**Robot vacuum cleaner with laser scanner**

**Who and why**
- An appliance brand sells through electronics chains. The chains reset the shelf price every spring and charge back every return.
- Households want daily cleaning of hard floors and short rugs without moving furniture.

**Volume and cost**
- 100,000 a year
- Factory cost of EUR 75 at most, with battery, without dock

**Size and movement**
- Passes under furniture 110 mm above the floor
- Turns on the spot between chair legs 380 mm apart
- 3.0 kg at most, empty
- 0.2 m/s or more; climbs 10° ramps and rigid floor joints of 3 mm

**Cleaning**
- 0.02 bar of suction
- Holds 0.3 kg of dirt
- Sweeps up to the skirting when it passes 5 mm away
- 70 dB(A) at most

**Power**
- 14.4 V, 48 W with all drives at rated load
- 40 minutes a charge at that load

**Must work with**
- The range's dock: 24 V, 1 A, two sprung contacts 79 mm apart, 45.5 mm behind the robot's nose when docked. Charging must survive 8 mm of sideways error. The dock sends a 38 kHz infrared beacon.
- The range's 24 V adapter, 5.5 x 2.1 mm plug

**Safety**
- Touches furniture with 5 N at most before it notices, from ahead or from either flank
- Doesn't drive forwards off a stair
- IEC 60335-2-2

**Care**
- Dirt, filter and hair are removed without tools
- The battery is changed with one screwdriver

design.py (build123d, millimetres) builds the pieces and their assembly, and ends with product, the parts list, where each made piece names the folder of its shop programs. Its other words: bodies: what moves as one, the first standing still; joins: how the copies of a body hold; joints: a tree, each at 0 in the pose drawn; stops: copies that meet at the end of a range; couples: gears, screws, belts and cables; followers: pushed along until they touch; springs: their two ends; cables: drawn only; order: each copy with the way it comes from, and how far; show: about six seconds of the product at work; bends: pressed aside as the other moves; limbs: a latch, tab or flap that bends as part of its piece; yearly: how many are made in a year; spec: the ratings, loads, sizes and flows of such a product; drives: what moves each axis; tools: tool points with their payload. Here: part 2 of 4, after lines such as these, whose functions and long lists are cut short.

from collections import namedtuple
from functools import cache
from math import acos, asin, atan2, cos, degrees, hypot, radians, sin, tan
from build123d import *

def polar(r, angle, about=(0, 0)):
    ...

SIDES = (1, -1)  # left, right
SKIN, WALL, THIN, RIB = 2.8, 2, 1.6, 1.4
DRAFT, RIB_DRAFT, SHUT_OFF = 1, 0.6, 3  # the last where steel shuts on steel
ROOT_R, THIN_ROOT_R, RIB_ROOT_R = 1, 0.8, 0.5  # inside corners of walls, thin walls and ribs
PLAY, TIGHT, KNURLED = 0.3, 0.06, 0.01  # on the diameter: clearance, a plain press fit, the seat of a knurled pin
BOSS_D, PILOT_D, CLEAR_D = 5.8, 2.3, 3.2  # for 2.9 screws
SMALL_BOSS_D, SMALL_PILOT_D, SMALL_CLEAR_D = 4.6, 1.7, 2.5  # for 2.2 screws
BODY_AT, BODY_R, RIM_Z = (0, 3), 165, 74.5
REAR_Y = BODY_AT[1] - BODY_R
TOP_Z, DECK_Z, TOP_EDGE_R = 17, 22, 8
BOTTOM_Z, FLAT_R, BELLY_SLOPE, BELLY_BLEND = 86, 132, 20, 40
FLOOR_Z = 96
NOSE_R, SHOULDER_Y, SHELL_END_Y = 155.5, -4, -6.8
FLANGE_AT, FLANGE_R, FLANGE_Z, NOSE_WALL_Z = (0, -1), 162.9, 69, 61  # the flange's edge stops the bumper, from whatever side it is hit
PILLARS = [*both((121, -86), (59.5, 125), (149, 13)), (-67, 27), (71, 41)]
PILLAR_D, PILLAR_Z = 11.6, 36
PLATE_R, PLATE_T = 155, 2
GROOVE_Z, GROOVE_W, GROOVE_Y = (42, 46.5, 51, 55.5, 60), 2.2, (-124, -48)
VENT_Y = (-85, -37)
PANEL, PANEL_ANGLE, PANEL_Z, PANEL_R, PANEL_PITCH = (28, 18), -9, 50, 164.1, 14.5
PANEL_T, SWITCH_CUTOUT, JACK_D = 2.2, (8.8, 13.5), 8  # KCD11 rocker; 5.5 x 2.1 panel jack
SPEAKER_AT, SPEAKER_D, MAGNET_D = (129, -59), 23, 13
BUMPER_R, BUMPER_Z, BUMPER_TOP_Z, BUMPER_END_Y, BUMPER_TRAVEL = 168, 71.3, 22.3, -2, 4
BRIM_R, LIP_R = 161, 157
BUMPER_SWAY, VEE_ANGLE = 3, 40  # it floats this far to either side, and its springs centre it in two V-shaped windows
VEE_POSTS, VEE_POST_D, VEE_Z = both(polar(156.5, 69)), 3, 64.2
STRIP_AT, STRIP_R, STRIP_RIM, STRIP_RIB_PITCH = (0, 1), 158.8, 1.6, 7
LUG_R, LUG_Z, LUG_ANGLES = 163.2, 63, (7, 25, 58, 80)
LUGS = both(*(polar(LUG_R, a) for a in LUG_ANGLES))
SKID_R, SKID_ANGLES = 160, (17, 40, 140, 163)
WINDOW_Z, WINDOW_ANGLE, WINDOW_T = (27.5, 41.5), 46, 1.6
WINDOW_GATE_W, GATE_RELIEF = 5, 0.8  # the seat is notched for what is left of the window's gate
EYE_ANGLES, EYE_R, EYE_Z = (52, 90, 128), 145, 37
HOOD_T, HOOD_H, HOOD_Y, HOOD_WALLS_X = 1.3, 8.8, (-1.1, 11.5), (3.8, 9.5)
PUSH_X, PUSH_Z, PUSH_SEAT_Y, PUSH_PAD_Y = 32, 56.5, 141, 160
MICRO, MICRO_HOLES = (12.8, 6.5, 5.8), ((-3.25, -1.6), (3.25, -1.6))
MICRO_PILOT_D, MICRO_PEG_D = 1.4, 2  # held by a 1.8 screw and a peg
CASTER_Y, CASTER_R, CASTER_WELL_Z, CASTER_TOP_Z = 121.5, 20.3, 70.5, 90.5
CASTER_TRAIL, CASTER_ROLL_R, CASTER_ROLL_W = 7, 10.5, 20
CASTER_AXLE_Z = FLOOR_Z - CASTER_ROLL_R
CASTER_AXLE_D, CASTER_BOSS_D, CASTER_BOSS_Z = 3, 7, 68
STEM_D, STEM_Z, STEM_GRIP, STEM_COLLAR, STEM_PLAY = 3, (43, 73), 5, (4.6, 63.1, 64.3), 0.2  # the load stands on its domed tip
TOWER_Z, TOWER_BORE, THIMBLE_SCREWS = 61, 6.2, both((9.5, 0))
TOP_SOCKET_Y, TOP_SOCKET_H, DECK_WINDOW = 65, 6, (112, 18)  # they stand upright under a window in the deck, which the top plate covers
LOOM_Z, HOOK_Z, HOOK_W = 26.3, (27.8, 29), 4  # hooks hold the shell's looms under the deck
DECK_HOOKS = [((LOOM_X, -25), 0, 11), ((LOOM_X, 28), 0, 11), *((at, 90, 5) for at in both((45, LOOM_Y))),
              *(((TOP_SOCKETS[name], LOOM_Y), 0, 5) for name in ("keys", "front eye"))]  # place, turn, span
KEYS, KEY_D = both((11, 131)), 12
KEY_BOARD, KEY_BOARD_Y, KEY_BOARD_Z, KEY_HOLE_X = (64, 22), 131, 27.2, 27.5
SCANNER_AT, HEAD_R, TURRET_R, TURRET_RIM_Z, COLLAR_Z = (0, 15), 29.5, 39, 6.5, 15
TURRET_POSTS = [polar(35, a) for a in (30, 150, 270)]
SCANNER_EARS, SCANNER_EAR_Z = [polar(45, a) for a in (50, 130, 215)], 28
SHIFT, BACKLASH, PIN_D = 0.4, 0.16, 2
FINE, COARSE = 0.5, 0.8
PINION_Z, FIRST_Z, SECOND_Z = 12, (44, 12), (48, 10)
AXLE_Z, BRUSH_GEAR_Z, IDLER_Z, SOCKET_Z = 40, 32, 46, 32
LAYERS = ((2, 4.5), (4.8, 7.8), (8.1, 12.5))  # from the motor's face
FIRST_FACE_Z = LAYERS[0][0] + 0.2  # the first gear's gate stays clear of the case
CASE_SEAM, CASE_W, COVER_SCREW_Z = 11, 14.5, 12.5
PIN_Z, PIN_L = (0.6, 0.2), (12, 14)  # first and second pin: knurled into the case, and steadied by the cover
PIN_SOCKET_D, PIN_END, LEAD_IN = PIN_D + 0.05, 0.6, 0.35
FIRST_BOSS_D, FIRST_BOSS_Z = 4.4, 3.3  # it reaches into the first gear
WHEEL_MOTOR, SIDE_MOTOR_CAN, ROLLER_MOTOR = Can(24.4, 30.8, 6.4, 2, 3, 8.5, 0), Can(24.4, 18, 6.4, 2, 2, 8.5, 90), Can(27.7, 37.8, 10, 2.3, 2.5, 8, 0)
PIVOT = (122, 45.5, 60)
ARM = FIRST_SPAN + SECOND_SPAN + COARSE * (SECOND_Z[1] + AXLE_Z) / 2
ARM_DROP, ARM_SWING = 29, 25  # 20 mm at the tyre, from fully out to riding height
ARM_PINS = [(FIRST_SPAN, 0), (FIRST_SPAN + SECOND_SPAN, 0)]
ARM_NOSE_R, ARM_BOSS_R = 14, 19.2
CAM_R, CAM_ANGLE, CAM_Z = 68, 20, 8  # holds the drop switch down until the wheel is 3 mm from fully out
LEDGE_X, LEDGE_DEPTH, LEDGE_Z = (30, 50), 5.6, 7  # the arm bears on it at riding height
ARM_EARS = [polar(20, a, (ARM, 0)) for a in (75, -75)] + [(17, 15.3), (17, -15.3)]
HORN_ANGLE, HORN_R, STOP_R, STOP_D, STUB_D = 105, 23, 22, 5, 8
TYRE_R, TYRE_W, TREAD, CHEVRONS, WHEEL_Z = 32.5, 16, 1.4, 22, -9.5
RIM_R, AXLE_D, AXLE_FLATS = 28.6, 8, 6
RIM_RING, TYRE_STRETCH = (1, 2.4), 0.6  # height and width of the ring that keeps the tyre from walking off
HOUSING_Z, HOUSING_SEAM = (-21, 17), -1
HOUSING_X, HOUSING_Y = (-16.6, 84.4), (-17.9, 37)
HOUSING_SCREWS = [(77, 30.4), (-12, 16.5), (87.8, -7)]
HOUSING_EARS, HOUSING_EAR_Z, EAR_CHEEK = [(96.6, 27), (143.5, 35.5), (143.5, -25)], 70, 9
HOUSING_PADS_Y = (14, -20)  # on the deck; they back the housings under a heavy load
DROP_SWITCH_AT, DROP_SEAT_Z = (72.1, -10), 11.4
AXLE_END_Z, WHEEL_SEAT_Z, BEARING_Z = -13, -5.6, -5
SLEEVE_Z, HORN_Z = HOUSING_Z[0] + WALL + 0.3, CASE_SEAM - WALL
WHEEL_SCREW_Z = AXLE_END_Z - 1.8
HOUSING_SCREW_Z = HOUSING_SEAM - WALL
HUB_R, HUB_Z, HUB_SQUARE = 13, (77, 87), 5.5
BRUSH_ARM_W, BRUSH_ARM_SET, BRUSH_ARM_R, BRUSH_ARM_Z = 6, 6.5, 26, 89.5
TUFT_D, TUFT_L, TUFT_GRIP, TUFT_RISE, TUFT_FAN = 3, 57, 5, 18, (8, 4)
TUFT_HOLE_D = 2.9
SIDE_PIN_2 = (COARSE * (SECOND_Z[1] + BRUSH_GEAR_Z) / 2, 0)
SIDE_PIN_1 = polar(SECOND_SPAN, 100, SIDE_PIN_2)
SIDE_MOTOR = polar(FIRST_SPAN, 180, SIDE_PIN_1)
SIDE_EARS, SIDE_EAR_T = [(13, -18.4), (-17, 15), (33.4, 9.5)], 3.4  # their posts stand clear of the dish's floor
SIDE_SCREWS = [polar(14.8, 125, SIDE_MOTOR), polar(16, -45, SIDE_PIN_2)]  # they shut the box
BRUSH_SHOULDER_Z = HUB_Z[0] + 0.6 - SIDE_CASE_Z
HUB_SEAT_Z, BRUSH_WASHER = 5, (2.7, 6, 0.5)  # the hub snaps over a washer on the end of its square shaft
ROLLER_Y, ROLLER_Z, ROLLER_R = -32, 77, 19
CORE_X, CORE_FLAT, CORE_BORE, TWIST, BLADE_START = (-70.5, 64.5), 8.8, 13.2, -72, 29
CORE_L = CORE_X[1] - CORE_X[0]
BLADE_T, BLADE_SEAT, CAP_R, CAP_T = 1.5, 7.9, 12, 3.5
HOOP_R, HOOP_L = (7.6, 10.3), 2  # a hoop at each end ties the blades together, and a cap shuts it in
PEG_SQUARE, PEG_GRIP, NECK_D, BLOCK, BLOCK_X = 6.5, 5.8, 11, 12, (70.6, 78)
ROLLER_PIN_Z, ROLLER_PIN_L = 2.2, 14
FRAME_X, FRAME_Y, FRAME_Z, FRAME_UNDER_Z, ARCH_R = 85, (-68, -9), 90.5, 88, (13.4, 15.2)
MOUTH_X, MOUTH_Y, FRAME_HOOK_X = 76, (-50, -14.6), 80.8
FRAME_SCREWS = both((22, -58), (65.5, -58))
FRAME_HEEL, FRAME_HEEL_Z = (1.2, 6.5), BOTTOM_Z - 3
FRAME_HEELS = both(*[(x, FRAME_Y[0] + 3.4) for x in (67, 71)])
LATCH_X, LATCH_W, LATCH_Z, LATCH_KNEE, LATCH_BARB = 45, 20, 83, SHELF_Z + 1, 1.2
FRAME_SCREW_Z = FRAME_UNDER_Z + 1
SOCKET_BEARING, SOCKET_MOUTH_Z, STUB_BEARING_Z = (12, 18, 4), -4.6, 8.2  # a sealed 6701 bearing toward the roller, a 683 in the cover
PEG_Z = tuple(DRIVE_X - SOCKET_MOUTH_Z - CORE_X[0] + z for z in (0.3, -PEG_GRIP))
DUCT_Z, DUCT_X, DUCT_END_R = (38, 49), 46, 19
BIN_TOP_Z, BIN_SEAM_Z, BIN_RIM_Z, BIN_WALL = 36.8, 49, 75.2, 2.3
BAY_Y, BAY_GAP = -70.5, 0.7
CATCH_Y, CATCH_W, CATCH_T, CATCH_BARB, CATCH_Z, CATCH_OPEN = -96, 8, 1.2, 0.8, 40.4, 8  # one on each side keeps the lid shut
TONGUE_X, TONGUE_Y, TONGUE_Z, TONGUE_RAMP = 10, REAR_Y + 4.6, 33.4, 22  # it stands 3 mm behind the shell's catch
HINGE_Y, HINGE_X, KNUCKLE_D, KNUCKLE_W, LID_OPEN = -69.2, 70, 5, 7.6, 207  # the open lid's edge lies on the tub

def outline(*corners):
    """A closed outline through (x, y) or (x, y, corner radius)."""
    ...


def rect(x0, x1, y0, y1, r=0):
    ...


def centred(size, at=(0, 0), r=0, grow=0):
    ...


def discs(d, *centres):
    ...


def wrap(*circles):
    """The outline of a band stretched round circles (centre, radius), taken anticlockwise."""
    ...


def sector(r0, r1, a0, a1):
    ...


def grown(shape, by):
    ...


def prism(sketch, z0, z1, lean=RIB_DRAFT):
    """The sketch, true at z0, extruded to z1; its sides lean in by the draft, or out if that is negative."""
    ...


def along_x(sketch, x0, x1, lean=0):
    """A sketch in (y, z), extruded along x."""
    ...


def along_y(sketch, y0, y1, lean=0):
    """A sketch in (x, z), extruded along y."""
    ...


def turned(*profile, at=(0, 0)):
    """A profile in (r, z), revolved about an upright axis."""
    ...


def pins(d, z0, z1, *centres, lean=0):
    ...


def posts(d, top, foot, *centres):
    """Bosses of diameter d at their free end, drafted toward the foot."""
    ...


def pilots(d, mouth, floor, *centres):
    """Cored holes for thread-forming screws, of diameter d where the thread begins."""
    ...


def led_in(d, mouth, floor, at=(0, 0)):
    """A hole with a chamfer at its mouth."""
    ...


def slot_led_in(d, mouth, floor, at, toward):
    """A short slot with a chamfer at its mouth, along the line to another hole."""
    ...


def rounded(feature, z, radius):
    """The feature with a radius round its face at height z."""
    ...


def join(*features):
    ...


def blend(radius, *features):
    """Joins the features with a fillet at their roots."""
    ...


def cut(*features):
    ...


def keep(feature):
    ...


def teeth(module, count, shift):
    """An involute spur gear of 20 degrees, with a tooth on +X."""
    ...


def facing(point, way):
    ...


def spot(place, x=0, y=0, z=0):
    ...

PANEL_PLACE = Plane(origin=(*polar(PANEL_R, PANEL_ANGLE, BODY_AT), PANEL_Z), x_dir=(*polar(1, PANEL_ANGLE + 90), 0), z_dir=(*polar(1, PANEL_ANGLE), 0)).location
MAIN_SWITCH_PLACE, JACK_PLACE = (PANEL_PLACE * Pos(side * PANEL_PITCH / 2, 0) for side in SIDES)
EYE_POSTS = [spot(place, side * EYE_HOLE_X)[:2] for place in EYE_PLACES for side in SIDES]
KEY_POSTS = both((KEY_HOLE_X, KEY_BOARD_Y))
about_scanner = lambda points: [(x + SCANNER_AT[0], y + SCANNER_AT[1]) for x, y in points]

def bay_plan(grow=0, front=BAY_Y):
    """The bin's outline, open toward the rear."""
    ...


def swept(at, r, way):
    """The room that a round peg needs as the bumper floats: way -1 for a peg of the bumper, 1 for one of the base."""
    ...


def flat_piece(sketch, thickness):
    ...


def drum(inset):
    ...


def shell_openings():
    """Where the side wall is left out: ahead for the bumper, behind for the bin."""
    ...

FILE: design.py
def hook_cores():
    """The steel that reaches through the deck to form each loom hook."""
    return [prism(Pos(*at) * Rot(0, 0, turn) * centred((span - 0.2, HOOK_W + 0.6)), HOOK_Z[0], TOP_Z, -SHUT_OFF) for at, turn, span in DECK_HOOKS]


@cache
def make_top_shell():
    plate_z, bay_z = TOP_Z + PLATE_T, BIN_SEAM_Z - 0.2
    turret_posts, scanner_posts = about_scanner(TURRET_POSTS), about_scanner(SCANNER_EARS)
    with BuildPart() as shell:
        add(drum(0))
        cut(drum(WALL))
        cut(*shell_openings(), prism(rect(-200, 200, SHELL_END_Y + 0.4, 200) - discs(2 * BRIM_R), TOP_Z - 1, DECK_Z + 1, 0))
        cut(pins(2 * PLATE_R + 0.6, TOP_Z - 1, plate_z, BODY_AT))
        # Collar under the turret
        join(pins(2 * TURRET_R + 2, plate_z + 0.5, COLLAR_Z, SCANNER_AT, lean=2))
        cut(pins(2 * TURRET_R - 1.6, DECK_Z + 0.5, COLLAR_Z + WALL, SCANNER_AT, lean=2))
        cut(pins(2 * HEAD_R + 2, COLLAR_Z - 1, DECK_Z, SCANNER_AT), pins(CLEAR_D, COLLAR_Z - 1, COLLAR_Z + WALL + 0.5, *turret_posts),
            pins(KEY_D + 0.6, TOP_Z, DECK_Z + 1, *KEYS))
        # Upper walls of the bay, and ribs that guide the bin
        walls = (bay_plan(BAY_GAP + 1.8, BAY_Y + 1.8) - bay_plan(BAY_GAP + 0.4, BAY_Y + 0.4)) & rect(-150, 150, CATCH_Y + CATCH_W / 2 + 3, 0)
        join(prism(walls - rect(-DUCT_X - 5, DUCT_X + 5, -80, 0), bay_z, DECK_Z - 0.5, -RIB_DRAFT))
        cut(along_y(rect(-HINGE_X - 10, HINGE_X + 10, bay_z - 4.6, RIM_Z), BAY_Y - 1, BAY_Y + 4))
        join(*[prism(rect(x - 0.5, x + 0.5, 15 - (BODY_R**2 - x * x) ** 0.5, BAY_Y - 4), BIN_TOP_Z - 0.4, DECK_Z - 0.5, -RIB_DRAFT) for x in (-80, -30, 30, 80)])
        catches = [rect(x - 0.6, x + 0.6, REAR_Y + 2.5, TONGUE_Y - 0.2) for x in (-8, -3, 3, 8)]  # for the bin's tongue
        join(*[prism(rib, BIN_TOP_Z - 0.4, DECK_Z + 1, -RIB_DRAFT) for rib in catches])
        # Stiffening ribs, bosses and the speaker's seat
        join(*[prism(rect(x0, x1, y - 0.6, y + 0.6), DECK_Z - 0.5, DECK_Z + 3, DRAFT) for x0, x1, y in ((-95, 95, -45), (-120, 120, 80), (-94, 94, 104))])
        pads = [rect(side * (PIVOT[0] + HOUSING_Z[0]), side * (PIVOT[0] + HOUSING_Z[1]), y - 1, y + 1) for side in SIDES for y in HOUSING_PADS_Y]
        join(*[prism(pad, DECK_Z - 0.5, PIVOT[2] - HOUSING_Y[1] - 0.1, DRAFT) for pad in pads])
        join(posts(BOSS_D + 0.4, PILLAR_Z, DECK_Z - 0.5, *PILLARS), posts(SMALL_BOSS_D, SCANNER_EAR_Z, DECK_Z - 0.5, *scanner_posts))
        join(posts(SMALL_BOSS_D, EYE_Z - HOOD_T, DECK_Z - 0.5, *EYE_POSTS), posts(SMALL_BOSS_D, KEY_BOARD_Z, DECK_Z - 0.5, *KEY_POSTS))
        join(prism(discs(MAGNET_D + 3, SPEAKER_AT) - discs(MAGNET_D + 0.2, SPEAKER_AT), DECK_Z - 0.5, DECK_Z + 2.4, 0))
        cut(pilots(PILOT_D, PILLAR_Z, DECK_Z, *PILLARS), pilots(SMALL_PILOT_D, EYE_Z - HOOD_T, DECK_Z, *EYE_POSTS))
        cut(pins(SMALL_PILOT_D, DECK_Z - 0.4, RIM_Z, *scanner_posts, *KEY_POSTS))
        # The window over the main board's sockets, and hooks for the looms
        hooks = [Pos(*at) * Rot(0, 0, turn) * rect(-span / 2 - WALL, span / 2 - 0.3, -HOOK_W / 2, HOOK_W / 2) for at, turn, span in DECK_HOOKS]
        join(*[prism(hook, DECK_Z - 0.5, HOOK_Z[1]) for hook in hooks])
        cut(prism(centred(DECK_WINDOW, (0, TOP_SOCKET_Y + 1), 3), TOP_Z, DECK_Z + 1, 0), *hook_cores())
        # Five grooves on the right; on the left five exhaust slots, and flats and holes for the main switch and the jack
        across = Pos(*BODY_AT) * Rot(0, 0, PANEL_ANGLE)
        for z in GROOVE_Z:
            r, low, high = BODY_R - (RIM_Z - z) * tan(radians(DRAFT)), z - GROOVE_W / 2, z + GROOVE_W / 2
            cut(across * prism(sector(r - 0.8, r + 2, 185, 240) & rect(-200, 0, *GROOVE_Y), low, high, 0))
            cut(across * along_x(rect(*VENT_Y, low - 0.1, high + 0.1, 1), r, r - 35, 0.5))
        join(across * along_y(outline((PANEL_R - PANEL_T - 0.25, DECK_Z - 0.5), (PANEL_R - PANEL_T + 0.2, RIM_Z - 7), (PANEL_R - 0.5, RIM_Z - 7),
                                      (PANEL_R - 1.5, DECK_Z + 4), (PANEL_R - PANEL_T, DECK_Z - 0.5)), -PANEL[0] / 2, PANEL[0] / 2))
        cut(PANEL_PLACE * prism(centred(PANEL, r=2), 0, 2, 0), MAIN_SWITCH_PLACE * prism(centred(SWITCH_CUTOUT), -4, 2, 0), JACK_PLACE * pins(JACK_D + 0.2, -4, 2))
    return shell.part


def make_top_plate():
    return flat_piece(discs(2 * PLATE_R, BODY_AT) - discs(2 * TURRET_R + 3, SCANNER_AT) - discs(KEY_D + 1, *KEYS), PLATE_T)


@cache
def make_turret():
    with BuildPart() as turret:
        add(turned((0, 0), (TURRET_R - 0.1, 0, 3), (TURRET_R, TURRET_RIM_Z), (TURRET_R - WALL, TURRET_RIM_Z), (TURRET_R - WALL - 0.1, WALL, 1), (0, WALL)))
        join(posts(BOSS_D + 0.8, COLLAR_Z, WALL - 0.5, *TURRET_POSTS))
        cut(pilots(PILOT_D, COLLAR_Z, WALL, *TURRET_POSTS))
    return turret.part


@cache
def make_keypad():
    """Two keys on thin webs, in a mat that the key board presses against the deck."""
    height, size = KEY_BOARD_Z - DECK_Z, (2 * KEYS[0][0] + KEY_D + 9, KEY_D + 8)
    top, centres = TOP_Z - DECK_Z - 0.4, [(x, 0) for x, _ in KEYS]
    with BuildPart() as keypad:
        add(prism(centred(size, r=3), 0, height + 0.2, 0))
        cut(prism(centred(size, r=1.4, grow=-1.6), 0.8, height + 1, 0))
        join(*[turned((0, top), (KEY_D / 2, top, 0.8), (KEY_D / 2, 0.4), (2, 0.8), (1.8, height - 2.6), (0, height - 2.6), at=at) for at in centres])
    return keypad.part


# ---------------------------------------------------------------- bumper


def bumper_ring(r, z0, z1):
    """All within the bumper's drafted face, moved in or out to the radius r at its lower edge."""
    lean = tan(radians(DRAFT))
    return turned((0, z0), (r - (BUMPER_Z - z0) * lean, z0), (r - (BUMPER_Z - z1) * lean, z1), (0, z1))


def window_band(grow):
    half = BUMPER_R * sin(radians(WINDOW_ANGLE))
    return along_y(rect(-half - grow, half + grow, WINDOW_Z[0] - grow, WINDOW_Z[1] + grow, 3), 60, 200)


def window_seat():
    return window_band(0.2) + along_y(centred((WINDOW_GATE_W, 0), (0, WINDOW_Z[1]), 0.5, GATE_RELIEF), 60, 200)


def eye_holes():
    return [along_y(centred((22, WINDOW_Z[1] - WINDOW_Z[0] - 4), (BUMPER_R * cos(radians(a)) * 0.99, sum(WINDOW_Z) / 2), 2), 200, 110, RIB_DRAFT / 1.1)
            for a in EYE_ANGLES]


@cache
def make_bumper():
    lean = (BUMPER_Z - BUMPER_TOP_Z) * tan(radians(DRAFT))
    with BuildPart() as bumper:
        for x, y in LUGS:
            way = degrees(atan2(y, x)) if y > 30 else 180 * (x < 0)
            join(prism(wrap(((x, y), SMALL_BOSS_D / 2), (polar(6, way, (x, y)), SMALL_BOSS_D / 2)), BUMPER_Z, LUG_Z - 2, -RIB_DRAFT))
        join(*[prism(Rot(0, 0, a) * rect(SKID_R, BUMPER_R, -0.7, 0.7), FLANGE_Z - 0.2, LUG_Z - 2, -RIB_DRAFT) for a in SKID_ANGLES])
        for x, y in VEE_POSTS:
            tab = swept((x, y), VEE_POST_D / 2 + WALL, 1) + centred((2 * (BUMPER_SWAY + WALL) + VEE_POST_D, 12), (x, y + 10))
            join(prism(tab - swept((x, y), VEE_POST_D / 2 + 0.06, 1), VEE_Z, LUG_Z - 2, 0))
        cut(along_x(outline((0, LUG_Z + 1), (180, LUG_Z - 1.5), (180, 0), (0, 0)), -200, 200))
        for x in (PUSH_X, -PUSH_X):  # seats and pegs of the springs
            join(along_y(rect(x - 4.2, x + 4.2, PUSH_Z - 5, PUSH_Z + 3), PUSH_PAD_Y, BUMPER_R + 2, -DRAFT))
            join(along_y(discs(4.6, (x, PUSH_Z)), PUSH_PAD_Y + 0.5, PUSH_PAD_Y - 5, 3))
        keep(bumper_ring(BUMPER_R - WALL / 2, BUMPER_TOP_Z, BUMPER_Z))
        join(turned((LIP_R, BUMPER_TOP_Z), (BUMPER_R - lean, BUMPER_TOP_Z, 4), (BUMPER_R, BUMPER_Z), (BUMPER_R - WALL, BUMPER_Z),
                    (BUMPER_R - WALL - lean, BUMPER_TOP_Z + WALL + 0.6, 2), (LIP_R, BUMPER_TOP_Z + 1.6)))
        keep(prism(rect(-200, 200, BUMPER_END_Y, 200), BUMPER_Z, BUMPER_TOP_Z))
        cut(window_seat() - bumper_ring(BUMPER_R - 0.9, BUMPER_TOP_Z, BUMPER_Z), *eye_holes())
        cut(pins(SMALL_PILOT_D, BUMPER_Z - 6, BUMPER_Z + 1, *LUGS))
    return bumper.part


@cache
def make_bumper_window():
    with BuildPart() as window:
        add(bumper_ring(BUMPER_R - 0.9 + WINDOW_T, BUMPER_TOP_Z, BUMPER_Z))
        cut(bumper_ring(BUMPER_R - 0.9, BUMPER_TOP_Z, BUMPER_Z))
        keep(window_band(0))
    return window.part


@cache
def make_bumper_strip():
    z, r = BUMPER_Z, BUMPER_R
    with BuildPart() as strip:
        add(turned((NOSE_R, z), (r, z), (r - 0.1, z + THIN + STRIP_RIM, 0.8), (r - 1.5, z + THIN + STRIP_RIM), (r - 1.6, z + THIN), (NOSE_R, z + THIN)))
        keep(prism(rect(-200, 200, BUMPER_END_Y + 3, 200) - discs(2 * STRIP_R, STRIP_AT), z, z + 6, DRAFT))
        rib = along_y(outline((STRIP_R + 2, z + 1), (r - 1, z + 1), (r - 1, z + THIN + STRIP_RIM - 0.2), (STRIP_R + 2, z + THIN + 0.3)), -0.5, 0.5)
        angles = [90 + STRIP_RIB_PITCH * k for k in range(-12, 13)]
        join(*[Rot(0, 0, a) * rib for a in angles if all(abs(min(a, 180 - a) - lug) > 2 for lug in LUG_ANGLES)])
        cut(pins(SMALL_CLEAR_D, z - 1, z + 5, *LUGS))
    return strip.part


# ---------------------------------------------------------------- caster


@cache
def make_caster_cup():
    foot, knee = CASTER_WELL_Z + 1, BOTTOM_Z - 2.5
    pocket = lambda grow: rect(CASTER_TRAIL - CASTER_ROLL_R - 1 - grow, CASTER_TRAIL + CASTER_ROLL_R + 0.8 + grow, -CASTER_ROLL_W / 2 - 0.4 - grow,
                               CASTER_ROLL_W / 2 + 0.4 + grow, 7 + grow)
    dome = lambda inset: turned((0, foot - inset), (CASTER_R - inset, foot - inset), (CASTER_R - inset - 0.3, knee - inset / 2, 4 - inset),
                                (12.5 - inset / 2, CASTER_TOP_Z - inset, 6 - inset), (0, CASTER_TOP_Z - inset))
    with BuildPart() as cup:
        add(dome(0))
        cut(dome(THIN) - prism(pocket(THIN), foot, FLOOR_Z, -DRAFT) - prism(centred((CASTER_AXLE_D + 2.6, 2 * CASTER_R), (CASTER_TRAIL, 0)),
            CASTER_AXLE_Z - CASTER_AXLE_D, FLOOR_Z, -DRAFT))
        join(pins(CASTER_BOSS_D, CASTER_BOSS_Z, foot + 0.5, lean=-0.5))
        cut(rounded(prism(pocket(0), foot + 2.4, FLOOR_Z, -DRAFT), foot + 2.4, THIN_ROOT_R))
        cut(along_y(discs(CASTER_AXLE_D - KNURLED, (CASTER_TRAIL, CASTER_AXLE_Z)), -30, 30))
        notch = outline(*[(CASTER_TRAIL + side * x, z) for side in SIDES for x, z in ((1, CASTER_AXLE_Z), (1, CASTER_AXLE_Z + 1.5), (3, FLOOR_Z))[::side]])
        cut(along_y(notch, -13.4, 13.4))  # over the axle's ends
        cut(led_in(STEM_D - KNURLED, CASTER_BOSS_Z, STEM_Z[1]))
    return cup.part


def stem_profile():
    (tip, end), (d, z0, z1), r = STEM_Z, STEM_COLLAR, STEM_D / 2
    return [(0, tip), (0.4, tip), (r, tip + 0.8, 1.2), (r, z0), (d / 2, z0, 0.3), (d / 2, z1, 0.3), (r, z1), (r, end - 0.4), (r - 0.25, end), (0, end)]


@cache
def make_caster_stem():
    """Its knurled end is pressed into the cup, and its collar keeps the caster from falling out."""
    return turned(*stem_profile())


@cache
def make_caster_thimble():
    """The stem's upper bearing and its thrust seat."""
    tip, r, nose = STEM_Z[0], (STEM_D + STEM_PLAY) / 2, STEM_COLLAR[1] - 0.3
    with BuildPart() as thimble:
        add(turned((0, tip - THIN), (r + RIB, tip - THIN, 0.8), (r + WALL + 0.2, TOWER_Z), (TOWER_BORE / 2 - 0.03, TOWER_Z), (TOWER_BORE / 2 - 0.05, nose), (0, nose)))
        join(prism(wrap((THIMBLE_SCREWS[1], 3), ((0, 0), 5.4)) + wrap(((0, 0), 5.4), (THIMBLE_SCREWS[0], 3)), TOWER_Z, TOWER_Z - WALL, 0))
        cut(turned((0, tip), (r, tip), (r, tip + 4), (r + 0.3, tip + 5), (r + 0.45, nose), (0, nose)))
        cut(pins(SMALL_CLEAR_D, tip, TOWER_Z, *THIMBLE_SCREWS))
    return thimble.part


@cache
def make_caster_roller():
    half, r, bore, hub = CASTER_ROLL_W / 2, CASTER_ROLL_R, CASTER_AXLE_D / 2 + 0.1, CASTER_AXLE_D / 2 + 1.2
    with BuildPart() as roller:
        with BuildSketch(Plane.XZ):
            with BuildLine():
                ThreePointArc((r - 3.4, -half + 0.5), (r, 0), (r - 3.4, half - 0.5))
                Polyline((r - 3.4, half - 0.5), (hub, half - 0.5), (hub, half), (bore + 0.1, half), (bore, 0), (bore + 0.1, -half), (hub, -half),
                         (hub, -half + 0.5), (r - 3.4, -half + 0.5))
            make_face()
        revolve(axis=Axis.Z)
        cut(*[turned((hub + 0.6, side), (5.9, side), (6.1, side * half), (hub + 0.3, side * half)) for side in SIDES])
    return roller.part


# ---------------------------------------------------------------- gears, shared by all drives; z = 0 is the motor's face


@cache
def make_pinion(shaft=WHEEL_MOTOR.shaft):
    with BuildPart() as pinion:
        extrude(Plane.XY.offset(LAYERS[0][0] - 0.2) * teeth(FINE, PINION_Z, SHIFT), amount=2.8, dir=(0, 0, 1))
        cut(pins(shaft - TIGHT, 0, CASE_W))
    return pinion.part


def make_roller_pinion():
    return make_pinion(ROLLER_MOTOR.shaft)


def compound_gear(counts, modules, layers, seat):
    with BuildPart() as gear:
        add(prism(teeth(modules[0], counts[0], -SHIFT), *layers[0], 0))
        add(prism(teeth(modules[1], counts[1], SHIFT), layers[0][1], layers[1][1], 0))
        cut(pins(FIRST_BOSS_D + 0.5, 0, seat), led_in(PIN_D + 0.12, seat, CASE_W))
    return gear.part


@cache
def make_first_gear():
    return compound_gear(FIRST_Z, (FINE, FINE), ((FIRST_FACE_Z, LAYERS[0][1]), LAYERS[1]), FIRST_BOSS_Z + 0.15)


@cache
def make_second_gear():
    return compound_gear(SECOND_Z, (FINE, COARSE), LAYERS[1:], LAYERS[1][0])


def dished_gear(count):
    """The last wheel of a train: a rim of teeth on a thin web."""
    (z0, z1), root = LAYERS[2], COARSE * (count / 2 - 1.25 - SHIFT)
    with BuildPart() as gear:
        add(prism(teeth(COARSE, count, -SHIFT), z0, z1, 0))
        cut(*[prism(discs(2 * root - 3.6) - discs(AXLE_D + 1), z, z + way * 1.2, 3) for z, way in ((z0, 1), (z1, -1))])
    return gear.part


def axle_flats(grow=0):
    return discs(AXLE_D - 0.3 + 2 * grow) & centred((AXLE_FLATS + 2 * grow, 2 * AXLE_D))

@cache
def make_axle_gear():
    with BuildPart() as gear:
        add(dished_gear(AXLE_Z))
        join(turned((0, WHEEL_SEAT_Z), (AXLE_D / 2 - 0.3, WHEEL_SEAT_Z), ((AXLE_D + TIGHT) / 2, BEARING_Z + 0.2), ((AXLE_D + TIGHT) / 2, 0), (4.4, 0),
                    (4.5, LAYERS[2][0]), (4.5, LAYERS[2][1]),
                    (3.5, LAYERS[2][1]), (3.5, CASE_W - 0.5), (3.2, CASE_W - 0.2), (0, CASE_W - 0.2)))
        join(prism(axle_flats(), WHEEL_SEAT_Z, AXLE_END_Z))
        cut(pilots(PILOT_D, AXLE_END_Z, -3), pins(4, CASE_W, -1.5, lean=DRAFT))
    return gear.part


@cache
def make_brush_gear():
    end = BRUSH_SHOULDER_Z + 4.4
    with BuildPart() as gear:
        add(dished_gear(BRUSH_GEAR_Z))
        join(turned((0, LAYERS[0][1] - 2), (1.7, LAYERS[0][1] - 2), (2, LAYERS[0][1] - 1.7), (2, LAYERS[1][0] + 0.5), (3, LAYERS[1][0] + 0.5), (3.1, LAYERS[2][0]),
                    (4.5, LAYERS[2][0]), (4.5, LAYERS[2][1]),
                    (AXLE_D / 2, LAYERS[2][1]), (AXLE_D / 2 - 0.06, BRUSH_SHOULDER_Z), (0, BRUSH_SHOULDER_Z)))
        join(prism(centred((HUB_SQUARE, HUB_SQUARE), r=0.8), BRUSH_SHOULDER_Z, end))
        cut(pilots(SMALL_PILOT_D, end, LAYERS[2][0] + 1))
    return gear.part


@cache
def make_idler():
    with BuildPart() as gear:
        add(prism(teeth(FINE, IDLER_Z, -SHIFT), *LAYERS[1], 0))
        cut(led_in(PIN_D + 0.12, LAYERS[1][0], CASE_W))
    return gear.part


@cache
def make_socket_gear():
    (z0, z1), mouth, r, end = LAYERS[1], SOCKET_MOUTH_Z, (SOCKET_BEARING[0] + TIGHT) / 2, STUB_BEARING_Z + 3
    with BuildPart() as gear:
        add(prism(teeth(FINE, SOCKET_Z, SHIFT), z0, z1, 0))
        join(turned((0, mouth), (r - 0.3, mouth), (r, mouth + 0.5), (r, 0), (6.7, 0), (6.8, z0), (2.1, z0), (2.1, STUB_BEARING_Z), (1.5, STUB_BEARING_Z),
                    (1.5, end - 0.3), (1.2, end), (0, end)))
        cut(prism(centred((PEG_SQUARE + 0.35, PEG_SQUARE + 0.35), r=0.8), mouth, z0 + 0.4),
            prism(centred((PEG_SQUARE + 1.1, PEG_SQUARE + 1.1), r=1.2), mouth, mouth + 0.45, 45))
    return gear.part


def gear_case(plan, seam, ears, motor, motor_turn, can):
    """The tub of a gear box, with the motor's holes and a rebate for the cover's lip."""
    screws = [polar(can.screw_r, motor_turn + a, motor) for a in (90, -90)]
    with BuildPart() as case:
        add(prism(plan(0) + ears, seam, 0, DRAFT))
        cut(rounded(prism(plan(-THIN), seam, THIN, DRAFT), THIN, THIN_ROOT_R), prism(plan(-THIN / 2 + 0.05), seam - 1, seam, 0))
        cut(pins(can.nose + 0.1, -1, THIN + 1, motor), pins(can.screw + PLAY, -1, THIN + 1, *screws))
    return case.part


def gear_cover(plan, seam, width, ears):
    with BuildPart() as cover:
        add(prism(plan(0) + ears, seam, width))
        join(prism(plan(-THIN / 2 - 0.05), seam, seam - 0.8, 0))
        cut(prism(plan(-THIN), seam - 1, width - THIN))
    return cover.part


def sunk_screws(plan, ears):
    """In a cover: seats that keep the heads of its screws below its face."""
    cut(pins(SMALL_BOSS_D + 0.3, CASE_SEAM - 1, CASE_SEAM, *ears))
    join(pins(SMALL_BOSS_D + 2, CASE_SEAM, CASE_W - 0.5, *ears) & prism(plan(-0.3), 0, CASE_W, 0))
    cut(pins(SMALL_CLEAR_D, CASE_SEAM - 1, CASE_W, *ears), pins(SMALL_BOSS_D + 0.6, COVER_SCREW_Z, CASE_W + 1, *ears))


def bearing_seat(d, mouth, floor):
    """A bore with a lead-in and eight crush ribs, which take up the moulding's scatter."""
    ribs = [turned((0, mouth + 0.3), (0.45, mouth + 0.3), (0.75, mouth + 1.2), (0.75, floor + 1), (0, floor + 1), at=polar(d / 2 + 0.7, a))
            for a in range(0, 360, 45)]
    return turned((0, mouth), (d / 2 + 0.4, mouth), (d / 2 + 0.15, mouth + 0.3), (d / 2 + 0.1, floor), (0, floor)) - ribs


def pin_seats(first, second, floors=PIN_Z):
    """In a case: a boss under each of the two gears, with the seat of its knurled pin."""
    tops = FIRST_BOSS_Z, LAYERS[1][0] - 0.15
    join(posts(FIRST_BOSS_D, tops[0], THIN - 0.1, first), posts(4.8, tops[1], THIN - 0.1, second), pins(4.8, 0.1, floors[1] - 1, second))
    cut(*[led_in(PIN_D - KNURLED, top, floor, at) for top, floor, at in zip(tops, floors, (first, second))])


def pin_sockets(first, second):
    """In a cover: a boss with a slot over the first gear, and a pad with a through hole over the second."""
    floor, mouths = CASE_W - THIN + 0.1, (LAYERS[1][1] + 0.15, LAYERS[2][1] + 0.15)
    join(posts(4.6, mouths[0], floor, first), pins(4.8, floor, mouths[1], second))
    cut(slot_led_in(PIN_SOCKET_D, mouths[0], PIN_Z[0] + PIN_L[0] + PIN_END, first, second), led_in(PIN_SOCKET_D, mouths[1], CASE_W + 1, second))


# ---------------------------------------------------------------- wheel modules


def arm_plan(grow):
    return wrap(((0, 0), ARM_NOSE_R + grow), ((ARM, 0), ARM_BOSS_R + grow))


@cache
def make_left_arm_case():
    neck = HORN_R
    horn = outline((12.8, -4.5), (neck - 4, -1.6, 2), (neck + 5.6, -1.6, 1.2), (neck + 5.6, 3.4, 0.6), (neck + 4, 3.4, 0.6), (neck + 4, 1.6), (neck - 4, 1.6),
                   (12.8, 3.5))
    horn = Rot(0, 0, HORN_ANGLE) * horn
    with BuildSketch() as cam:
        add(sector(ARM, CAM_R, 0, CAM_ANGLE))
        fillet(cam.vertices().sort_by(Axis.Y)[-1], 1)
    with BuildPart() as case:
        add(gear_case(arm_plan, CASE_SEAM, discs(SMALL_BOSS_D + 0.4, *ARM_EARS), (0, 0), 0, WHEEL_MOTOR))
        join(posts(SMALL_BOSS_D, CASE_SEAM, 1, *ARM_EARS) & prism(arm_plan(-0.3), -1, CASE_W, 0))
        join(prism(horn - arm_plan(-0.6), HORN_Z, CASE_SEAM, 0), prism(cam.sketch - arm_plan(-0.6), CAM_Z, CASE_SEAM, 0))
        # The pivot: a sleeve round the motor
        join(turned((11.3, 0.5), (11.3, 0), (12.3, 0, THIN_ROOT_R), (12.55, SLEEVE_Z), (13.35, SLEEVE_Z), (13.5, SLEEVE_Z + 0.3), (13.75, 0.5)))
        blend(THIN_ROOT_R, pins(19.6, 0.5, BEARING_Z, (ARM, 0), lean=DRAFT))
        pin_seats(*ARM_PINS)
        cut(Pos(ARM, 0) * bearing_seat(16, BEARING_Z, 0), pins(13.6, 0, THIN, (ARM, 0), lean=2))  # for a 688 bearing
        cut(pilots(SMALL_PILOT_D, CASE_SEAM, 1.6, *ARM_EARS))
    return case.part


@cache
def make_right_arm_case():
    return mirrored(make_left_arm_case())


@cache
def make_arm_cover():
    with BuildPart() as cover:
        add(gear_cover(arm_plan, CASE_SEAM, CASE_W, discs(SMALL_BOSS_D + 0.4, *ARM_EARS)))
        sunk_screws(arm_plan, ARM_EARS)
        pin_sockets(*ARM_PINS)
        join(turned((0, CASE_W), (6, CASE_W), (6, CASE_W + 0.3), (STUB_D / 2, CASE_W + 0.3), (STUB_D / 2, HOUSING_Z[1] - 0.3), (STUB_D / 2 - 0.3, HOUSING_Z[1]),
                    (0, HOUSING_Z[1])))
        join(pins(STOP_D, CASE_W, HOUSING_Z[1], (STOP_R, 0)), pins(10, LAYERS[2][1] + 0.15, CASE_W - 0.5, (ARM, 0)))
        cut(pins(STUB_D - 3.2, CASE_W, HOUSING_Z[1]), led_in(7.2, LAYERS[2][1] + 0.15, CASE_W, (ARM, 0)))
    return cover.part


def rim_keys(grow):
    return [Rot(0, 0, a) * rect(RIM_R - 1 - grow, RIM_R + 1, -1.5 - grow, 1.5 + grow) for a in range(0, 360, 60)]


@cache
def make_wheel():
    z0, z1 = WHEEL_Z - TYRE_W / 2, WHEEL_Z + TYRE_W / 2
    with BuildPart() as wheel:
        join(*[prism(discs(2 * RIM_R) - rim_keys(0.1), WHEEL_Z, z) for z in (z0, z1)])
        join(*[pins(2 * (RIM_R + RIM_RING[0]), WHEEL_Z, WHEEL_Z + side * RIM_RING[1] / 2, lean=3) for side in SIDES])
        hub = posts(10.4, WHEEL_SEAT_Z + 0.55, z0 + 1, (0, 0))
        spokes = [prism(Rot(0, 0, a) * rect(4.8, RIM_R - 2, -0.5, 0.5), z0 + 8, z0 + 1, -RIB_DRAFT) for a in range(30, 360, 60)]
        cut(rounded(pins(2 * RIM_R - 5.4, z1, z0 + WALL, lean=DRAFT) - [hub, *spokes], z0 + WALL, THIN_ROOT_R))
        cut(prism(axle_flats(0.05), WHEEL_SEAT_Z, AXLE_END_Z), pins(AXLE_D + 0.1, WHEEL_SEAT_Z, z1), pins(CLEAR_D, z0, z1),
            pins(6.4, z0, WHEEL_SCREW_Z, lean=DRAFT))
    return wheel.part


@cache
def make_tyre():
    half, pitch = TYRE_W / 2, 360 / CHEVRONS
    lug = lambda side: outline(*[(u, side * v) for u, v in ((-2.8, half + 0.5), (0.6, 3.6), (-2.6, -1), (2.8, -1), (5.6, 3.6), (2.4, half + 0.5))])
    with BuildPart() as tyre:
        add(pins(2 * (TYRE_R - TREAD), -half, half))
        join(*[Rot(0, 0, pitch * (k + (side < 0) / 2)) * along_x(lug(side), TYRE_R - TREAD - 1.2, TYRE_R + 1) for k in range(CHEVRONS) for side in SIDES])
        keep(turned((0, -half), (TYRE_R - 0.9, -half), (TYRE_R, 1.6 - half), (TYRE_R, half - 1.6), (TYRE_R - 0.9, half), (0, half)))
        cut(prism(discs(2 * (RIM_R - TYRE_STRETCH)) - rim_keys(-0.1), -half - 1, half + 1, 0))
        cut(pins(2 * (RIM_R + RIM_RING[0] - TYRE_STRETCH), -RIM_RING[1] / 2 - 0.05, RIM_RING[1] / 2 + 0.05))
    return tyre.part


def housing_plan():
    (x0, x1), (y0, y1) = HOUSING_X, HOUSING_Y
    return outline((x1, y0), (x1, y1, 8), (20, y1, 40), (x0, y1 - 4, 7), (x0, -7, 12), (-5.8, y0))


def housing_ear(z, x):
    """A forked foot with two cheeks that stands out along Z, for the screw at (z, x)."""
    way, y = z / abs(z), PIVOT[2] - HOUSING_EAR_Z
    root, tip = HOUSING_Z[z > 0] - way * 0.5, z + way * 3.4
    with BuildPart() as ear:
        add(prism(rect(x - 5, x + 5, y, y + 2 + EAR_CHEEK), root, tip))
        cut(along_x(outline((y + 2.6, tip), (y + 2 + EAR_CHEEK, root), (y + 20, root), (y + 20, tip)), x - 6, x + 6))
        cut(prism(rect(x - 3.3, x + 3.3, y + 2.4, y + 20), root, tip, -RIB_DRAFT))
        cut(along_y(wrap(((x, z), CLEAR_D / 2), ((x, z + way * 9), CLEAR_D / 2 + 0.2)), y - 1, y + 4))
    return ear.part


def housing_reach(floor):
    """All behind a housing's open side, whose edge leans for the shut-off."""
    return prism(rect(-50, 150, HOUSING_Y[0], 100), HOUSING_SEAM, floor, SHUT_OFF)


def housing_room(floor):
    room, z = grown(housing_plan(), -THIN) + rect(-4.2, HOUSING_X[1] - THIN, HOUSING_Y[0] - 1, HOUSING_Y[0] + 4), floor - WALL * floor / abs(floor)
    return rounded(prism(room, HOUSING_SEAM, z), z, THIN_ROOT_R) & housing_reach(floor)


def housing_notch():
    """The way out for the drop switch's lead."""
    return prism(rect(HOUSING_X[1] - 3, HOUSING_X[1] + 1, 2, 8), HOUSING_SEAM, HOUSING_SEAM + 9, 3)


def housing_half(floor):
    with BuildPart() as half:
        add(prism(housing_plan() + discs(7.6 if floor < 0 else 5, HOUSING_SCREWS[2]) + centred((3, 4.2 if floor < 0 else 3),
            (HOUSING_X[1] + 0.5, HOUSING_SCREWS[2][1])), HOUSING_SEAM, floor))
        keep(housing_reach(floor))
        cut(housing_room(floor))
        join(*[housing_ear(x - PIVOT[0], PIVOT[1] - y) for x, y in HOUSING_EARS if (x - PIVOT[0]) * floor > 0])
    return half.part


@cache
def make_left_inner_housing():
    floor = HOUSING_Z[0]
    with BuildPart() as housing:
        add(housing_half(floor))
        join(posts(7.2, HOUSING_SEAM, floor + 1, *HOUSING_SCREWS[:2]) & prism(housing_plan(), HOUSING_SEAM, floor, 2 * RIB_DRAFT))
        join(pins(30.6, floor + 1, floor + 6, lean=DRAFT))
        cut(turned((0, floor), (12.8, floor), (12.8, floor + WALL), (13.62, floor + WALL), (13.68, floor + 5.6), (14, floor + 6), (0, floor + 6)))
        cut(pins(SMALL_CLEAR_D, floor, HOUSING_SEAM, *HOUSING_SCREWS), pins(4.7, HOUSING_SCREW_Z, floor, *HOUSING_SCREWS, lean=-RIB_DRAFT))
    return housing.part


def drop_switch_place(side):
    return Pos(DROP_SWITCH_AT[0], side * DROP_SWITCH_AT[1], DROP_SEAT_Z - MICRO[2] / 2) * Rot(0, 0, 90) * Rot(0, 180 * (side < 0), 0)


DROP_HOLES = [spot(drop_switch_place(1), *hole)[:2] for hole in MICRO_HOLES]


@cache
def make_left_outer_housing():
    floor = HOUSING_Z[1]
    peg, screw = DROP_HOLES
    with BuildPart() as housing:
        add(housing_half(floor))
        join(posts(SMALL_BOSS_D, HOUSING_SEAM, floor - 1, *HOUSING_SCREWS[:2]))
        join(prism(rect(HOUSING_X[0] + 1, HOUSING_SCREWS[1][0], HOUSING_SCREWS[1][1] - 1, HOUSING_SCREWS[1][1] + 1), HOUSING_SEAM, floor - 1, -RIB_DRAFT))
        join(posts(3, DROP_SEAT_Z, floor - 1, peg), pins(MICRO_PEG_D, DROP_SEAT_Z, DROP_SEAT_Z - 3, peg, lean=DRAFT), posts(4, DROP_SEAT_Z, floor - 1, screw))
        cut(pins(MICRO_PILOT_D, DROP_SEAT_Z - 1, floor - 0.9, screw))
        cut(pins(STUB_D + 0.2, floor - WALL - 1, floor + 1, lean=-RIB_DRAFT), pilots(SMALL_PILOT_D, HOUSING_SEAM, HOUSING_SEAM + 8.5, *HOUSING_SCREWS),
            pins(2.6, floor, HOUSING_SEAM + 10, *HOUSING_SCREWS, lean=DRAFT))
        # The arm's stops: a slot for its peg when it hangs out, and a ribbed ledge for its upper edge when it carries the robot
        reach, peg = STOP_D / 2 + 0.4, degrees(asin(STOP_D / 2 / STOP_R)) + 0.1
        cut(prism(sector(STOP_R - reach, STOP_R + reach, -ARM_DROP - peg, ARM_SWING - ARM_DROP + peg + 2), floor - WALL - 1, floor + 1, 0))
        (x0, x1), y, edge = LEDGE_X, ARM_NOSE_R + 0.06, degrees(asin((ARM_BOSS_R - ARM_NOSE_R) / ARM))
        ledge = rect(x0, x1, y, y + THIN) + [rect(x - RIB / 2, x + RIB / 2, y + 1, y + LEDGE_DEPTH) for x in (x0 + 2, (x0 + x1) / 2, x1 - 2)]
        join(prism(Rot(0, 0, edge + ARM_SWING - ARM_DROP) * ledge, LEDGE_Z, floor - 1, -RIB_DRAFT))
        cut(housing_notch())
    return housing.part


def mirrored(shape, plane=Plane.XZ):
    with BuildPart() as piece:
        add(shape)
        mirror(about=plane, mode=Mode.REPLACE)
    return piece.part


@cache
def make_right_inner_housing():
    return mirrored(make_left_inner_housing())


@cache
def make_right_outer_housing():
    return mirrored(make_left_outer_housing())


# ---------------------------------------------------------------- side brushes


def side_plan(grow):
    return wrap(((0, 0), 15.4 + grow), (SIDE_PIN_2, 14.6 + grow), (SIDE_PIN_1, 13.6 + grow), (SIDE_MOTOR, 13.4 + grow))


def side_ears():
    return Sketch() + [wrap((ear, 3), (polar(4, degrees(atan2(7 - ear[1], 8 - ear[0])), ear), 3.6)) for ear in SIDE_EARS]


@cache
def make_side_case():
    with BuildPart() as case:
        add(gear_case(side_plan, CASE_SEAM, discs(SMALL_BOSS_D + 0.4, *SIDE_SCREWS), SIDE_MOTOR, 0, SIDE_MOTOR_CAN))
        join(posts(SMALL_BOSS_D, CASE_SEAM, 1, *SIDE_SCREWS) & prism(side_plan(-0.3), -1, CASE_W, 0))
        join(prism(side_ears() - side_plan(-0.5), CASE_SEAM, CASE_SEAM - SIDE_EAR_T))
        join(posts(6.6, LAYERS[1][0] + 0.35, THIN - 0.1, (0, 0)))
        pin_seats(SIDE_PIN_1, SIDE_PIN_2)
        cut(pins(4.15, THIN, LAYERS[1][1], lean=-RIB_DRAFT), pins(SMALL_CLEAR_D, CASE_SEAM, CASE_SEAM - SIDE_EAR_T, *SIDE_EARS, lean=-RIB_DRAFT))
        cut(pilots(SMALL_PILOT_D, CASE_SEAM, 4, *SIDE_SCREWS))
    return case.part


@cache
def make_side_cover():
    with BuildPart() as cover:
        add(gear_cover(side_plan, CASE_SEAM, CASE_W, discs(SMALL_BOSS_D + 0.4, *SIDE_SCREWS)))
        sunk_screws(side_plan, SIDE_SCREWS)
        join(prism(side_ears() - side_plan(-0.5), CASE_SEAM, CASE_SEAM + THIN, 0))
        join(pins(AXLE_D + 3, LAYERS[2][1] + 0.15, CASE_W - 0.5))
        pin_sockets(SIDE_PIN_1, SIDE_PIN_2)
        cut(led_in(AXLE_D + 0.2, LAYERS[2][1] + 0.15, CASE_W + 1), pins(SMALL_CLEAR_D, CASE_SEAM - 1, CASE_W, *SIDE_EARS))
    return cover.part


def make_felt_washer():
    return flat_piece(discs(16) - discs(AXLE_D), 1)


def arm_underside():
    """The line that a brush arm's lower face follows, in (r, z) from the hub's rim."""
    z, end = BRUSH_ARM_Z - HUB_Z[0], BRUSH_ARM_R + 3
    return [(HUB_R - 1, 0), (HUB_R + 0.5, 0), (17, 5, 5), (21, z - 4.6, 6), (end, z - 2.5 + 3 * tan(radians(TUFT_RISE + 4)))]


def tuft_place(hand, k):
    """The floor of the hole that holds a tuft; Z runs along the tuft."""
    x = (BRUSH_ARM_R**2 - BRUSH_ARM_SET**2) ** 0.5
    return Rot(0, 0, 120 * k) * Pos(x, hand * BRUSH_ARM_SET, BRUSH_ARM_Z - HUB_Z[0]) * Rot(0, 90 - TUFT_RISE, 0) * Pos(0, 0, -TUFT_GRIP)


@cache
def brush_hub_moulding():
    height, z, end = HUB_Z[1] - HUB_Z[0], BRUSH_ARM_Z - HUB_Z[0], BRUSH_ARM_R + 3
    lower = arm_underside()
    section = turned((8, 0), *lower[1:], (end, lower[-1][1] + 5), (20, z + 0.4, 8), (14, height - 2.8, 7), (8, height - 3))
    with BuildPart() as hub:
        with BuildSketch(Plane.XZ):
            with BuildLine():
                Polyline((HUB_R - 0.1, 2), (HUB_R, 0), (0, 0), (0, height), (5.6, height))
                ThreePointArc((5.6, height), (10.7, height - 2.6), (HUB_R - 0.1, 2))
            make_face()
        revolve(axis=Axis.Z)
        tip = (BRUSH_ARM_R**2 - BRUSH_ARM_SET**2) ** 0.5
        arm = rect(0, tip + 0.2, BRUSH_ARM_SET - BRUSH_ARM_W / 2 - 0.2, BRUSH_ARM_SET + BRUSH_ARM_W / 2 + 0.2)
        join(*[section & prism(Rot(0, 0, 120 * k) * arm, -0.5, 20, DRAFT) for k in range(3)])
        cut(turned((5.4, 0), (HUB_R - 2, 0), (HUB_R - 2.2, 2.6, 3), (8, height - 3, 2), (5.6, height - 2.6)), pins(11, 0, 0.6))
        cut(prism(centred((HUB_SQUARE + 0.05, HUB_SQUARE + 0.05), r=0.8), 0.6, HUB_SEAT_Z + 0.2), pins(7.4, HUB_SEAT_Z, height + 1, lean=-DRAFT))
    return hub.part


@cache
def make_left_brush_hub():
    with BuildPart() as hub:
        add(brush_hub_moulding())
        cut(*[tuft_place(1, k) * turned((0, -0.85), (TUFT_HOLE_D / 2, 0), (TUFT_HOLE_D / 2, 2 * TUFT_GRIP), (0, 2 * TUFT_GRIP)) for k in range(3)])
    return hub.part


@cache
def make_right_brush_hub():
    return mirrored(make_left_brush_hub())


@cache
def make_tuft():
    """A bundle of nylon bristles that fans out from its root."""
    neck, strand = TUFT_GRIP + 4, 0.42
    spots = [(0, 0)] + [polar(1, a) for a in range(0, 360, 60)] + [polar(2 if k % 2 else 1.74, 30 * k + 30) for k in range(12)]
    with BuildPart() as tuft:
        add(turned((0, 0), (TUFT_D / 2, 0), (TUFT_D / 2, TUFT_GRIP + 1), (2.4, neck), (0, neck)))
        strands = []
        for u, v in spots:
            root, tip = Vector(0.92 * u, 0.92 * v, neck - 0.2), Vector(u * TUFT_FAN[1] / 2, v * TUFT_FAN[0] / 2, TUFT_GRIP + TUFT_L)
            strands.append(facing(root, tip - root) * pins(2 * strand, 0, (tip - root).length))
        join(*strands)
    return tuft.part


# ---------------------------------------------------------------- roller


def twisted(sketch, over=0):
    """The sketch is the section half way along the roller."""
    turn = TWIST * (1 + 2 * over / CORE_L)
    return Solid.extrude_linear_with_rotation((Pos(0, 0, -over) * Rot(0, 0, -turn / 2) * sketch).face(), (0, 0, 0), (0, 0, CORE_L + 2 * over), turn)


def core_section():
    quarter = [(CORE_FLAT, -CORE_FLAT, 5), (CORE_FLAT, -3.3), (BLADE_SEAT, -2.2), (BLADE_SEAT, 2.2), (CORE_FLAT, 3.3)]
    return outline(*[(*polar(hypot(*c[:2]), degrees(atan2(c[1], c[0])) + a), *c[2:]) for a in range(0, 360, 90) for c in quarter])


@cache
def make_roller_core():
    """A twisted square tube with a flute for a blade in each side."""
    with BuildPart() as core:
        add(twisted(core_section()))
        cut(*core_bores())
    return core.part


def core_bores():
    """A bore from each end, with a flat that keys the cap."""
    bore = discs(CORE_BORE) & Rot(0, 0, 45) * rect(-10, CORE_BORE / 2 - 0.7, -10, 10)
    ends = ((-TWIST / 2, 0, CORE_L / 2 - 1), (TWIST / 2, CORE_L, CORE_L / 2 + 1))
    return [rounded(prism(Rot(0, 0, turn) * bore, mouth, floor, 0.5), floor, RIB_ROOT_R) for turn, mouth, floor in ends]


@cache
def make_blade():
    """The four blades and their two hoops, moulded over the core in one shot of a grade that bonds to ABS."""
    half = BLADE_T / 2
    side = [(BLADE_SEAT, 2.2), (CORE_FLAT, 3.3), (CORE_FLAT + 0.7, 3), (CORE_FLAT + 1.6, half + 0.2), (ROLLER_R, half - 0.2)]
    section = outline(*side, *[(x, -y) for x, y in side[::-1]])
    with BuildPart() as blades:
        join(*[twisted(Rot(0, 0, a) * section) for a in range(0, 360, 90)])
        join(*[prism(discs(2 * HOOP_R[1]) - discs(2 * HOOP_R[0]), z, z + HOOP_L, 0) for z in (-HOOP_L, CORE_L)])
    return blades.part


def cap_plug():
    """Flange, groove for the blades' hoop, and keyed plug of a roller cap; z = 0 is the core's end."""
    plug = discs(CORE_BORE - 0.08) & Rot(0, 0, 45) * rect(-10, CORE_BORE / 2 - 0.74, -10, 10)
    with BuildPart() as cap:
        add(turned((0, 0), (CAP_R, 0), (CAP_R, -CAP_T, 0.8), (0, -CAP_T)))
        join(prism(plug, 0, 10, 0.5))
        cut(pins(8.6, 10, -HOOP_L, lean=DRAFT), prism(discs(2 * HOOP_R[1] + 0.2) - discs(2 * HOOP_R[0] - 0.2), 0, -HOOP_L, DRAFT))
    return cap.part


@cache
def make_drive_cap():
    with BuildPart() as cap:
        add(cap_plug())
        join(pins(NECK_D, -CAP_T, PEG_Z[0], lean=DRAFT), prism(centred((PEG_SQUARE, PEG_SQUARE), r=1), PEG_Z[0], PEG_Z[1] + 0.4),
             prism(centred((PEG_SQUARE - 0.1, PEG_SQUARE - 0.1), r=0.95), PEG_Z[1] + 0.4, PEG_Z[1], 40))
        cut(pins(7.4, -HOOP_L, PEG_Z[0] + WALL, lean=DRAFT), pins(3, PEG_Z[0] + WALL, PEG_Z[1] + 1.5, lean=DRAFT))
    return cap.part


@cache
def make_idle_cap():
    with BuildPart() as cap:
        add(cap_plug())
        join(pins(6, -HOOP_L, ROLLER_PIN_Z + THIN, lean=DRAFT), pins(5.6, -CAP_T, -CAP_T - 2.3, lean=DRAFT))
        cut(turned((0, -CAP_T - 2.3), (1.55, -CAP_T - 2.3), (1.475, -1), (1.475, ROLLER_PIN_Z), (0, ROLLER_PIN_Z)))  # takes the knurled end of a 3 mm pin
    return cap.part


@cache
def make_bearing_block():
    """Holds the roller's 683 bearing; z = 0 faces the roller."""
    length = BLOCK_X[1] - BLOCK_X[0]
    with BuildPart() as block:
        add(prism(centred((BLOCK, BLOCK), r=2.5), length, 0))
        cut(bearing_seat(7, 0, 5), pins(5.4, 5, length - 1.4, lean=2))
    return block.part


def arch(r, foot=BOTTOM_Z):
    return discs(2 * r, (ROLLER_Y, ROLLER_Z)) & rect(-60, 0, foot, FLOOR_Z)


def arch_rooms():
    spans = ((-FRAME_X - 1, -MOUTH_X + 3), (MOUTH_X - 5, FRAME_X - 4.4))
    return [along_x(arch(ARCH_R[0]), x0 - 1, x1 + 1) & prism(rect(x0, x1, -60, 0), BOTTOM_Z, FLOOR_Z, SHUT_OFF) for x0, x1 in spans]


def mouth():
    return prism(rect(-MOUTH_X, MOUTH_X, *MOUTH_Y), BOTTOM_Z, FLOOR_Z, -DRAFT)


def latch_notch(x):
    return prism(rect(x - LATCH_W / 2 - 1.3, x + LATCH_W / 2 + 1.3, FRAME_Y[0] - 1, -62.3), BOTTOM_Z, FLOOR_Z, -DRAFT)


def latch_width(x):
    return prism(rect(x - LATCH_W / 2, x + LATCH_W / 2, -70, -55), FRAME_Z, LATCH_KNEE - 0.1, SHUT_OFF)


@cache
def make_roller_frame():
    (y0, y1), z0 = FRAME_Y, BOTTOM_Z
    with BuildPart() as frame:
        add(prism(rect(-FRAME_X, FRAME_X, y0, y1, 3), z0, FRAME_Z, 3))
        fillet(frame.edges().group_by(Axis.Z)[-1], 0.8)
        cut(along_x(outline((-57, FRAME_Z), (y0 - 1, FRAME_Z - 1.1), (y0 - 1, FLOOR_Z), (-57, FLOOR_Z)), -100, 100))
        cut(prism(rect(-FRAME_X + THIN, FRAME_X - THIN, y0 + THIN, y1 - THIN, 1.4), z0, FRAME_UNDER_Z, DRAFT))
        # The mouth, with a bevelled front lip and two nibs
        join(prism(rect(-MOUTH_X - 1.4, MOUTH_X + 1.4, MOUTH_Y[1], y1 - 1), z0, FRAME_UNDER_Z + 0.5, 0))
        cut(mouth())
        cut(along_x(outline((MOUTH_Y[1] - 0.5, z0 + 0.4), (MOUTH_Y[1] + 2.8, FRAME_Z + 0.3), (MOUTH_Y[1] - 0.5, FRAME_Z + 0.3)), -MOUTH_X, MOUTH_X))
        join(*[prism(centred((2.6, 2.8), (x, MOUTH_Y[1] + 1.7)), z0 + 1, FRAME_Z - 0.4, 3) for x in (-25, 25)])
        # Arches over the roller's ends; the left one traps the bearing block
        join(along_x(arch(ARCH_R[1], FRAME_UNDER_Z), -FRAME_X, -MOUTH_X + 1) & prism(rect(-FRAME_X + 0.1, -MOUTH_X + 0.8, -60, 0), z0, FLOOR_Z, 3))
        join(along_x(arch(ARCH_R[1], FRAME_UNDER_Z), MOUTH_X - 3.6, FRAME_X) & prism(rect(MOUTH_X - 3.6, FRAME_X - 1.4, -60, 0), z0, FLOOR_Z, 12))
        cut(*arch_rooms())
        join(prism(rect(BLOCK_X[1] - 3.4, BLOCK_X[1] + 0.5, ROLLER_Y - 0.8, ROLLER_Y + 0.8), ROLLER_Z + BLOCK / 2 + 0.1, FRAME_Z + 0.6, -DRAFT))
        join(prism(rect(BLOCK_X[1] + 0.25, FRAME_X - 3, ROLLER_Y - 1.4, ROLLER_Y + 1.4), ROLLER_Z + 1, FRAME_Z + 0.5, -DRAFT))
        # Two toes in front, two hairpin latches behind
        toe = outline((y1, z0 + 0.5), (y1 - 1.6, z0 + 0.5), (y1 - 1.6, z0 - 3.8), (y1 + 2, z0 - 3.8), (y1 + 2, z0 - 2.7), (y1, z0 - 2.1))
        join(*[along_x(toe, x - 1.6, x + 1.6) for x in (FRAME_HOOK_X, -FRAME_HOOK_X)])
        knee = LATCH_KNEE
        pin = outline((-61, FRAME_Z - 1), (-61.6, knee, 2.6), (-67.2, knee, 2.6), (y0 + 0.2, LATCH_Z - 3.6), (y0 + 0.1, FRAME_Z - 0.6), (y0 + 1.5, FRAME_Z - 0.6),
                      (-66, knee + 1.2, 1.4), (-62.8, knee + 1.2, 1.4), (-62.4, FRAME_Z - 1))
        barb = outline((y0 + 0.6, LATCH_Z - 4), (y0 - LATCH_BARB, LATCH_Z - 0.7), (y0 - LATCH_BARB, LATCH_Z - 0.1), (y0 + 0.6, LATCH_Z - 0.1))
        for x in (LATCH_X, -LATCH_X):
            cut(latch_notch(x))
            join(along_x(pin, x - 11, x + 11) & latch_width(x), along_x(barb, x - 7, x + 7))
        # Heels bear on the bay's wall, so that a knock from the front doesn't push the toes out
        join(*[prism(centred(FRAME_HEEL, at), FRAME_UNDER_Z + 0.2, FRAME_HEEL_Z) for at in FRAME_HEELS])
        cut(pins(SMALL_CLEAR_D, z0, FLOOR_Z, *FRAME_SCREWS), pins(4.8, FRAME_SCREW_Z, FLOOR_Z, *FRAME_SCREWS))
    return frame.part
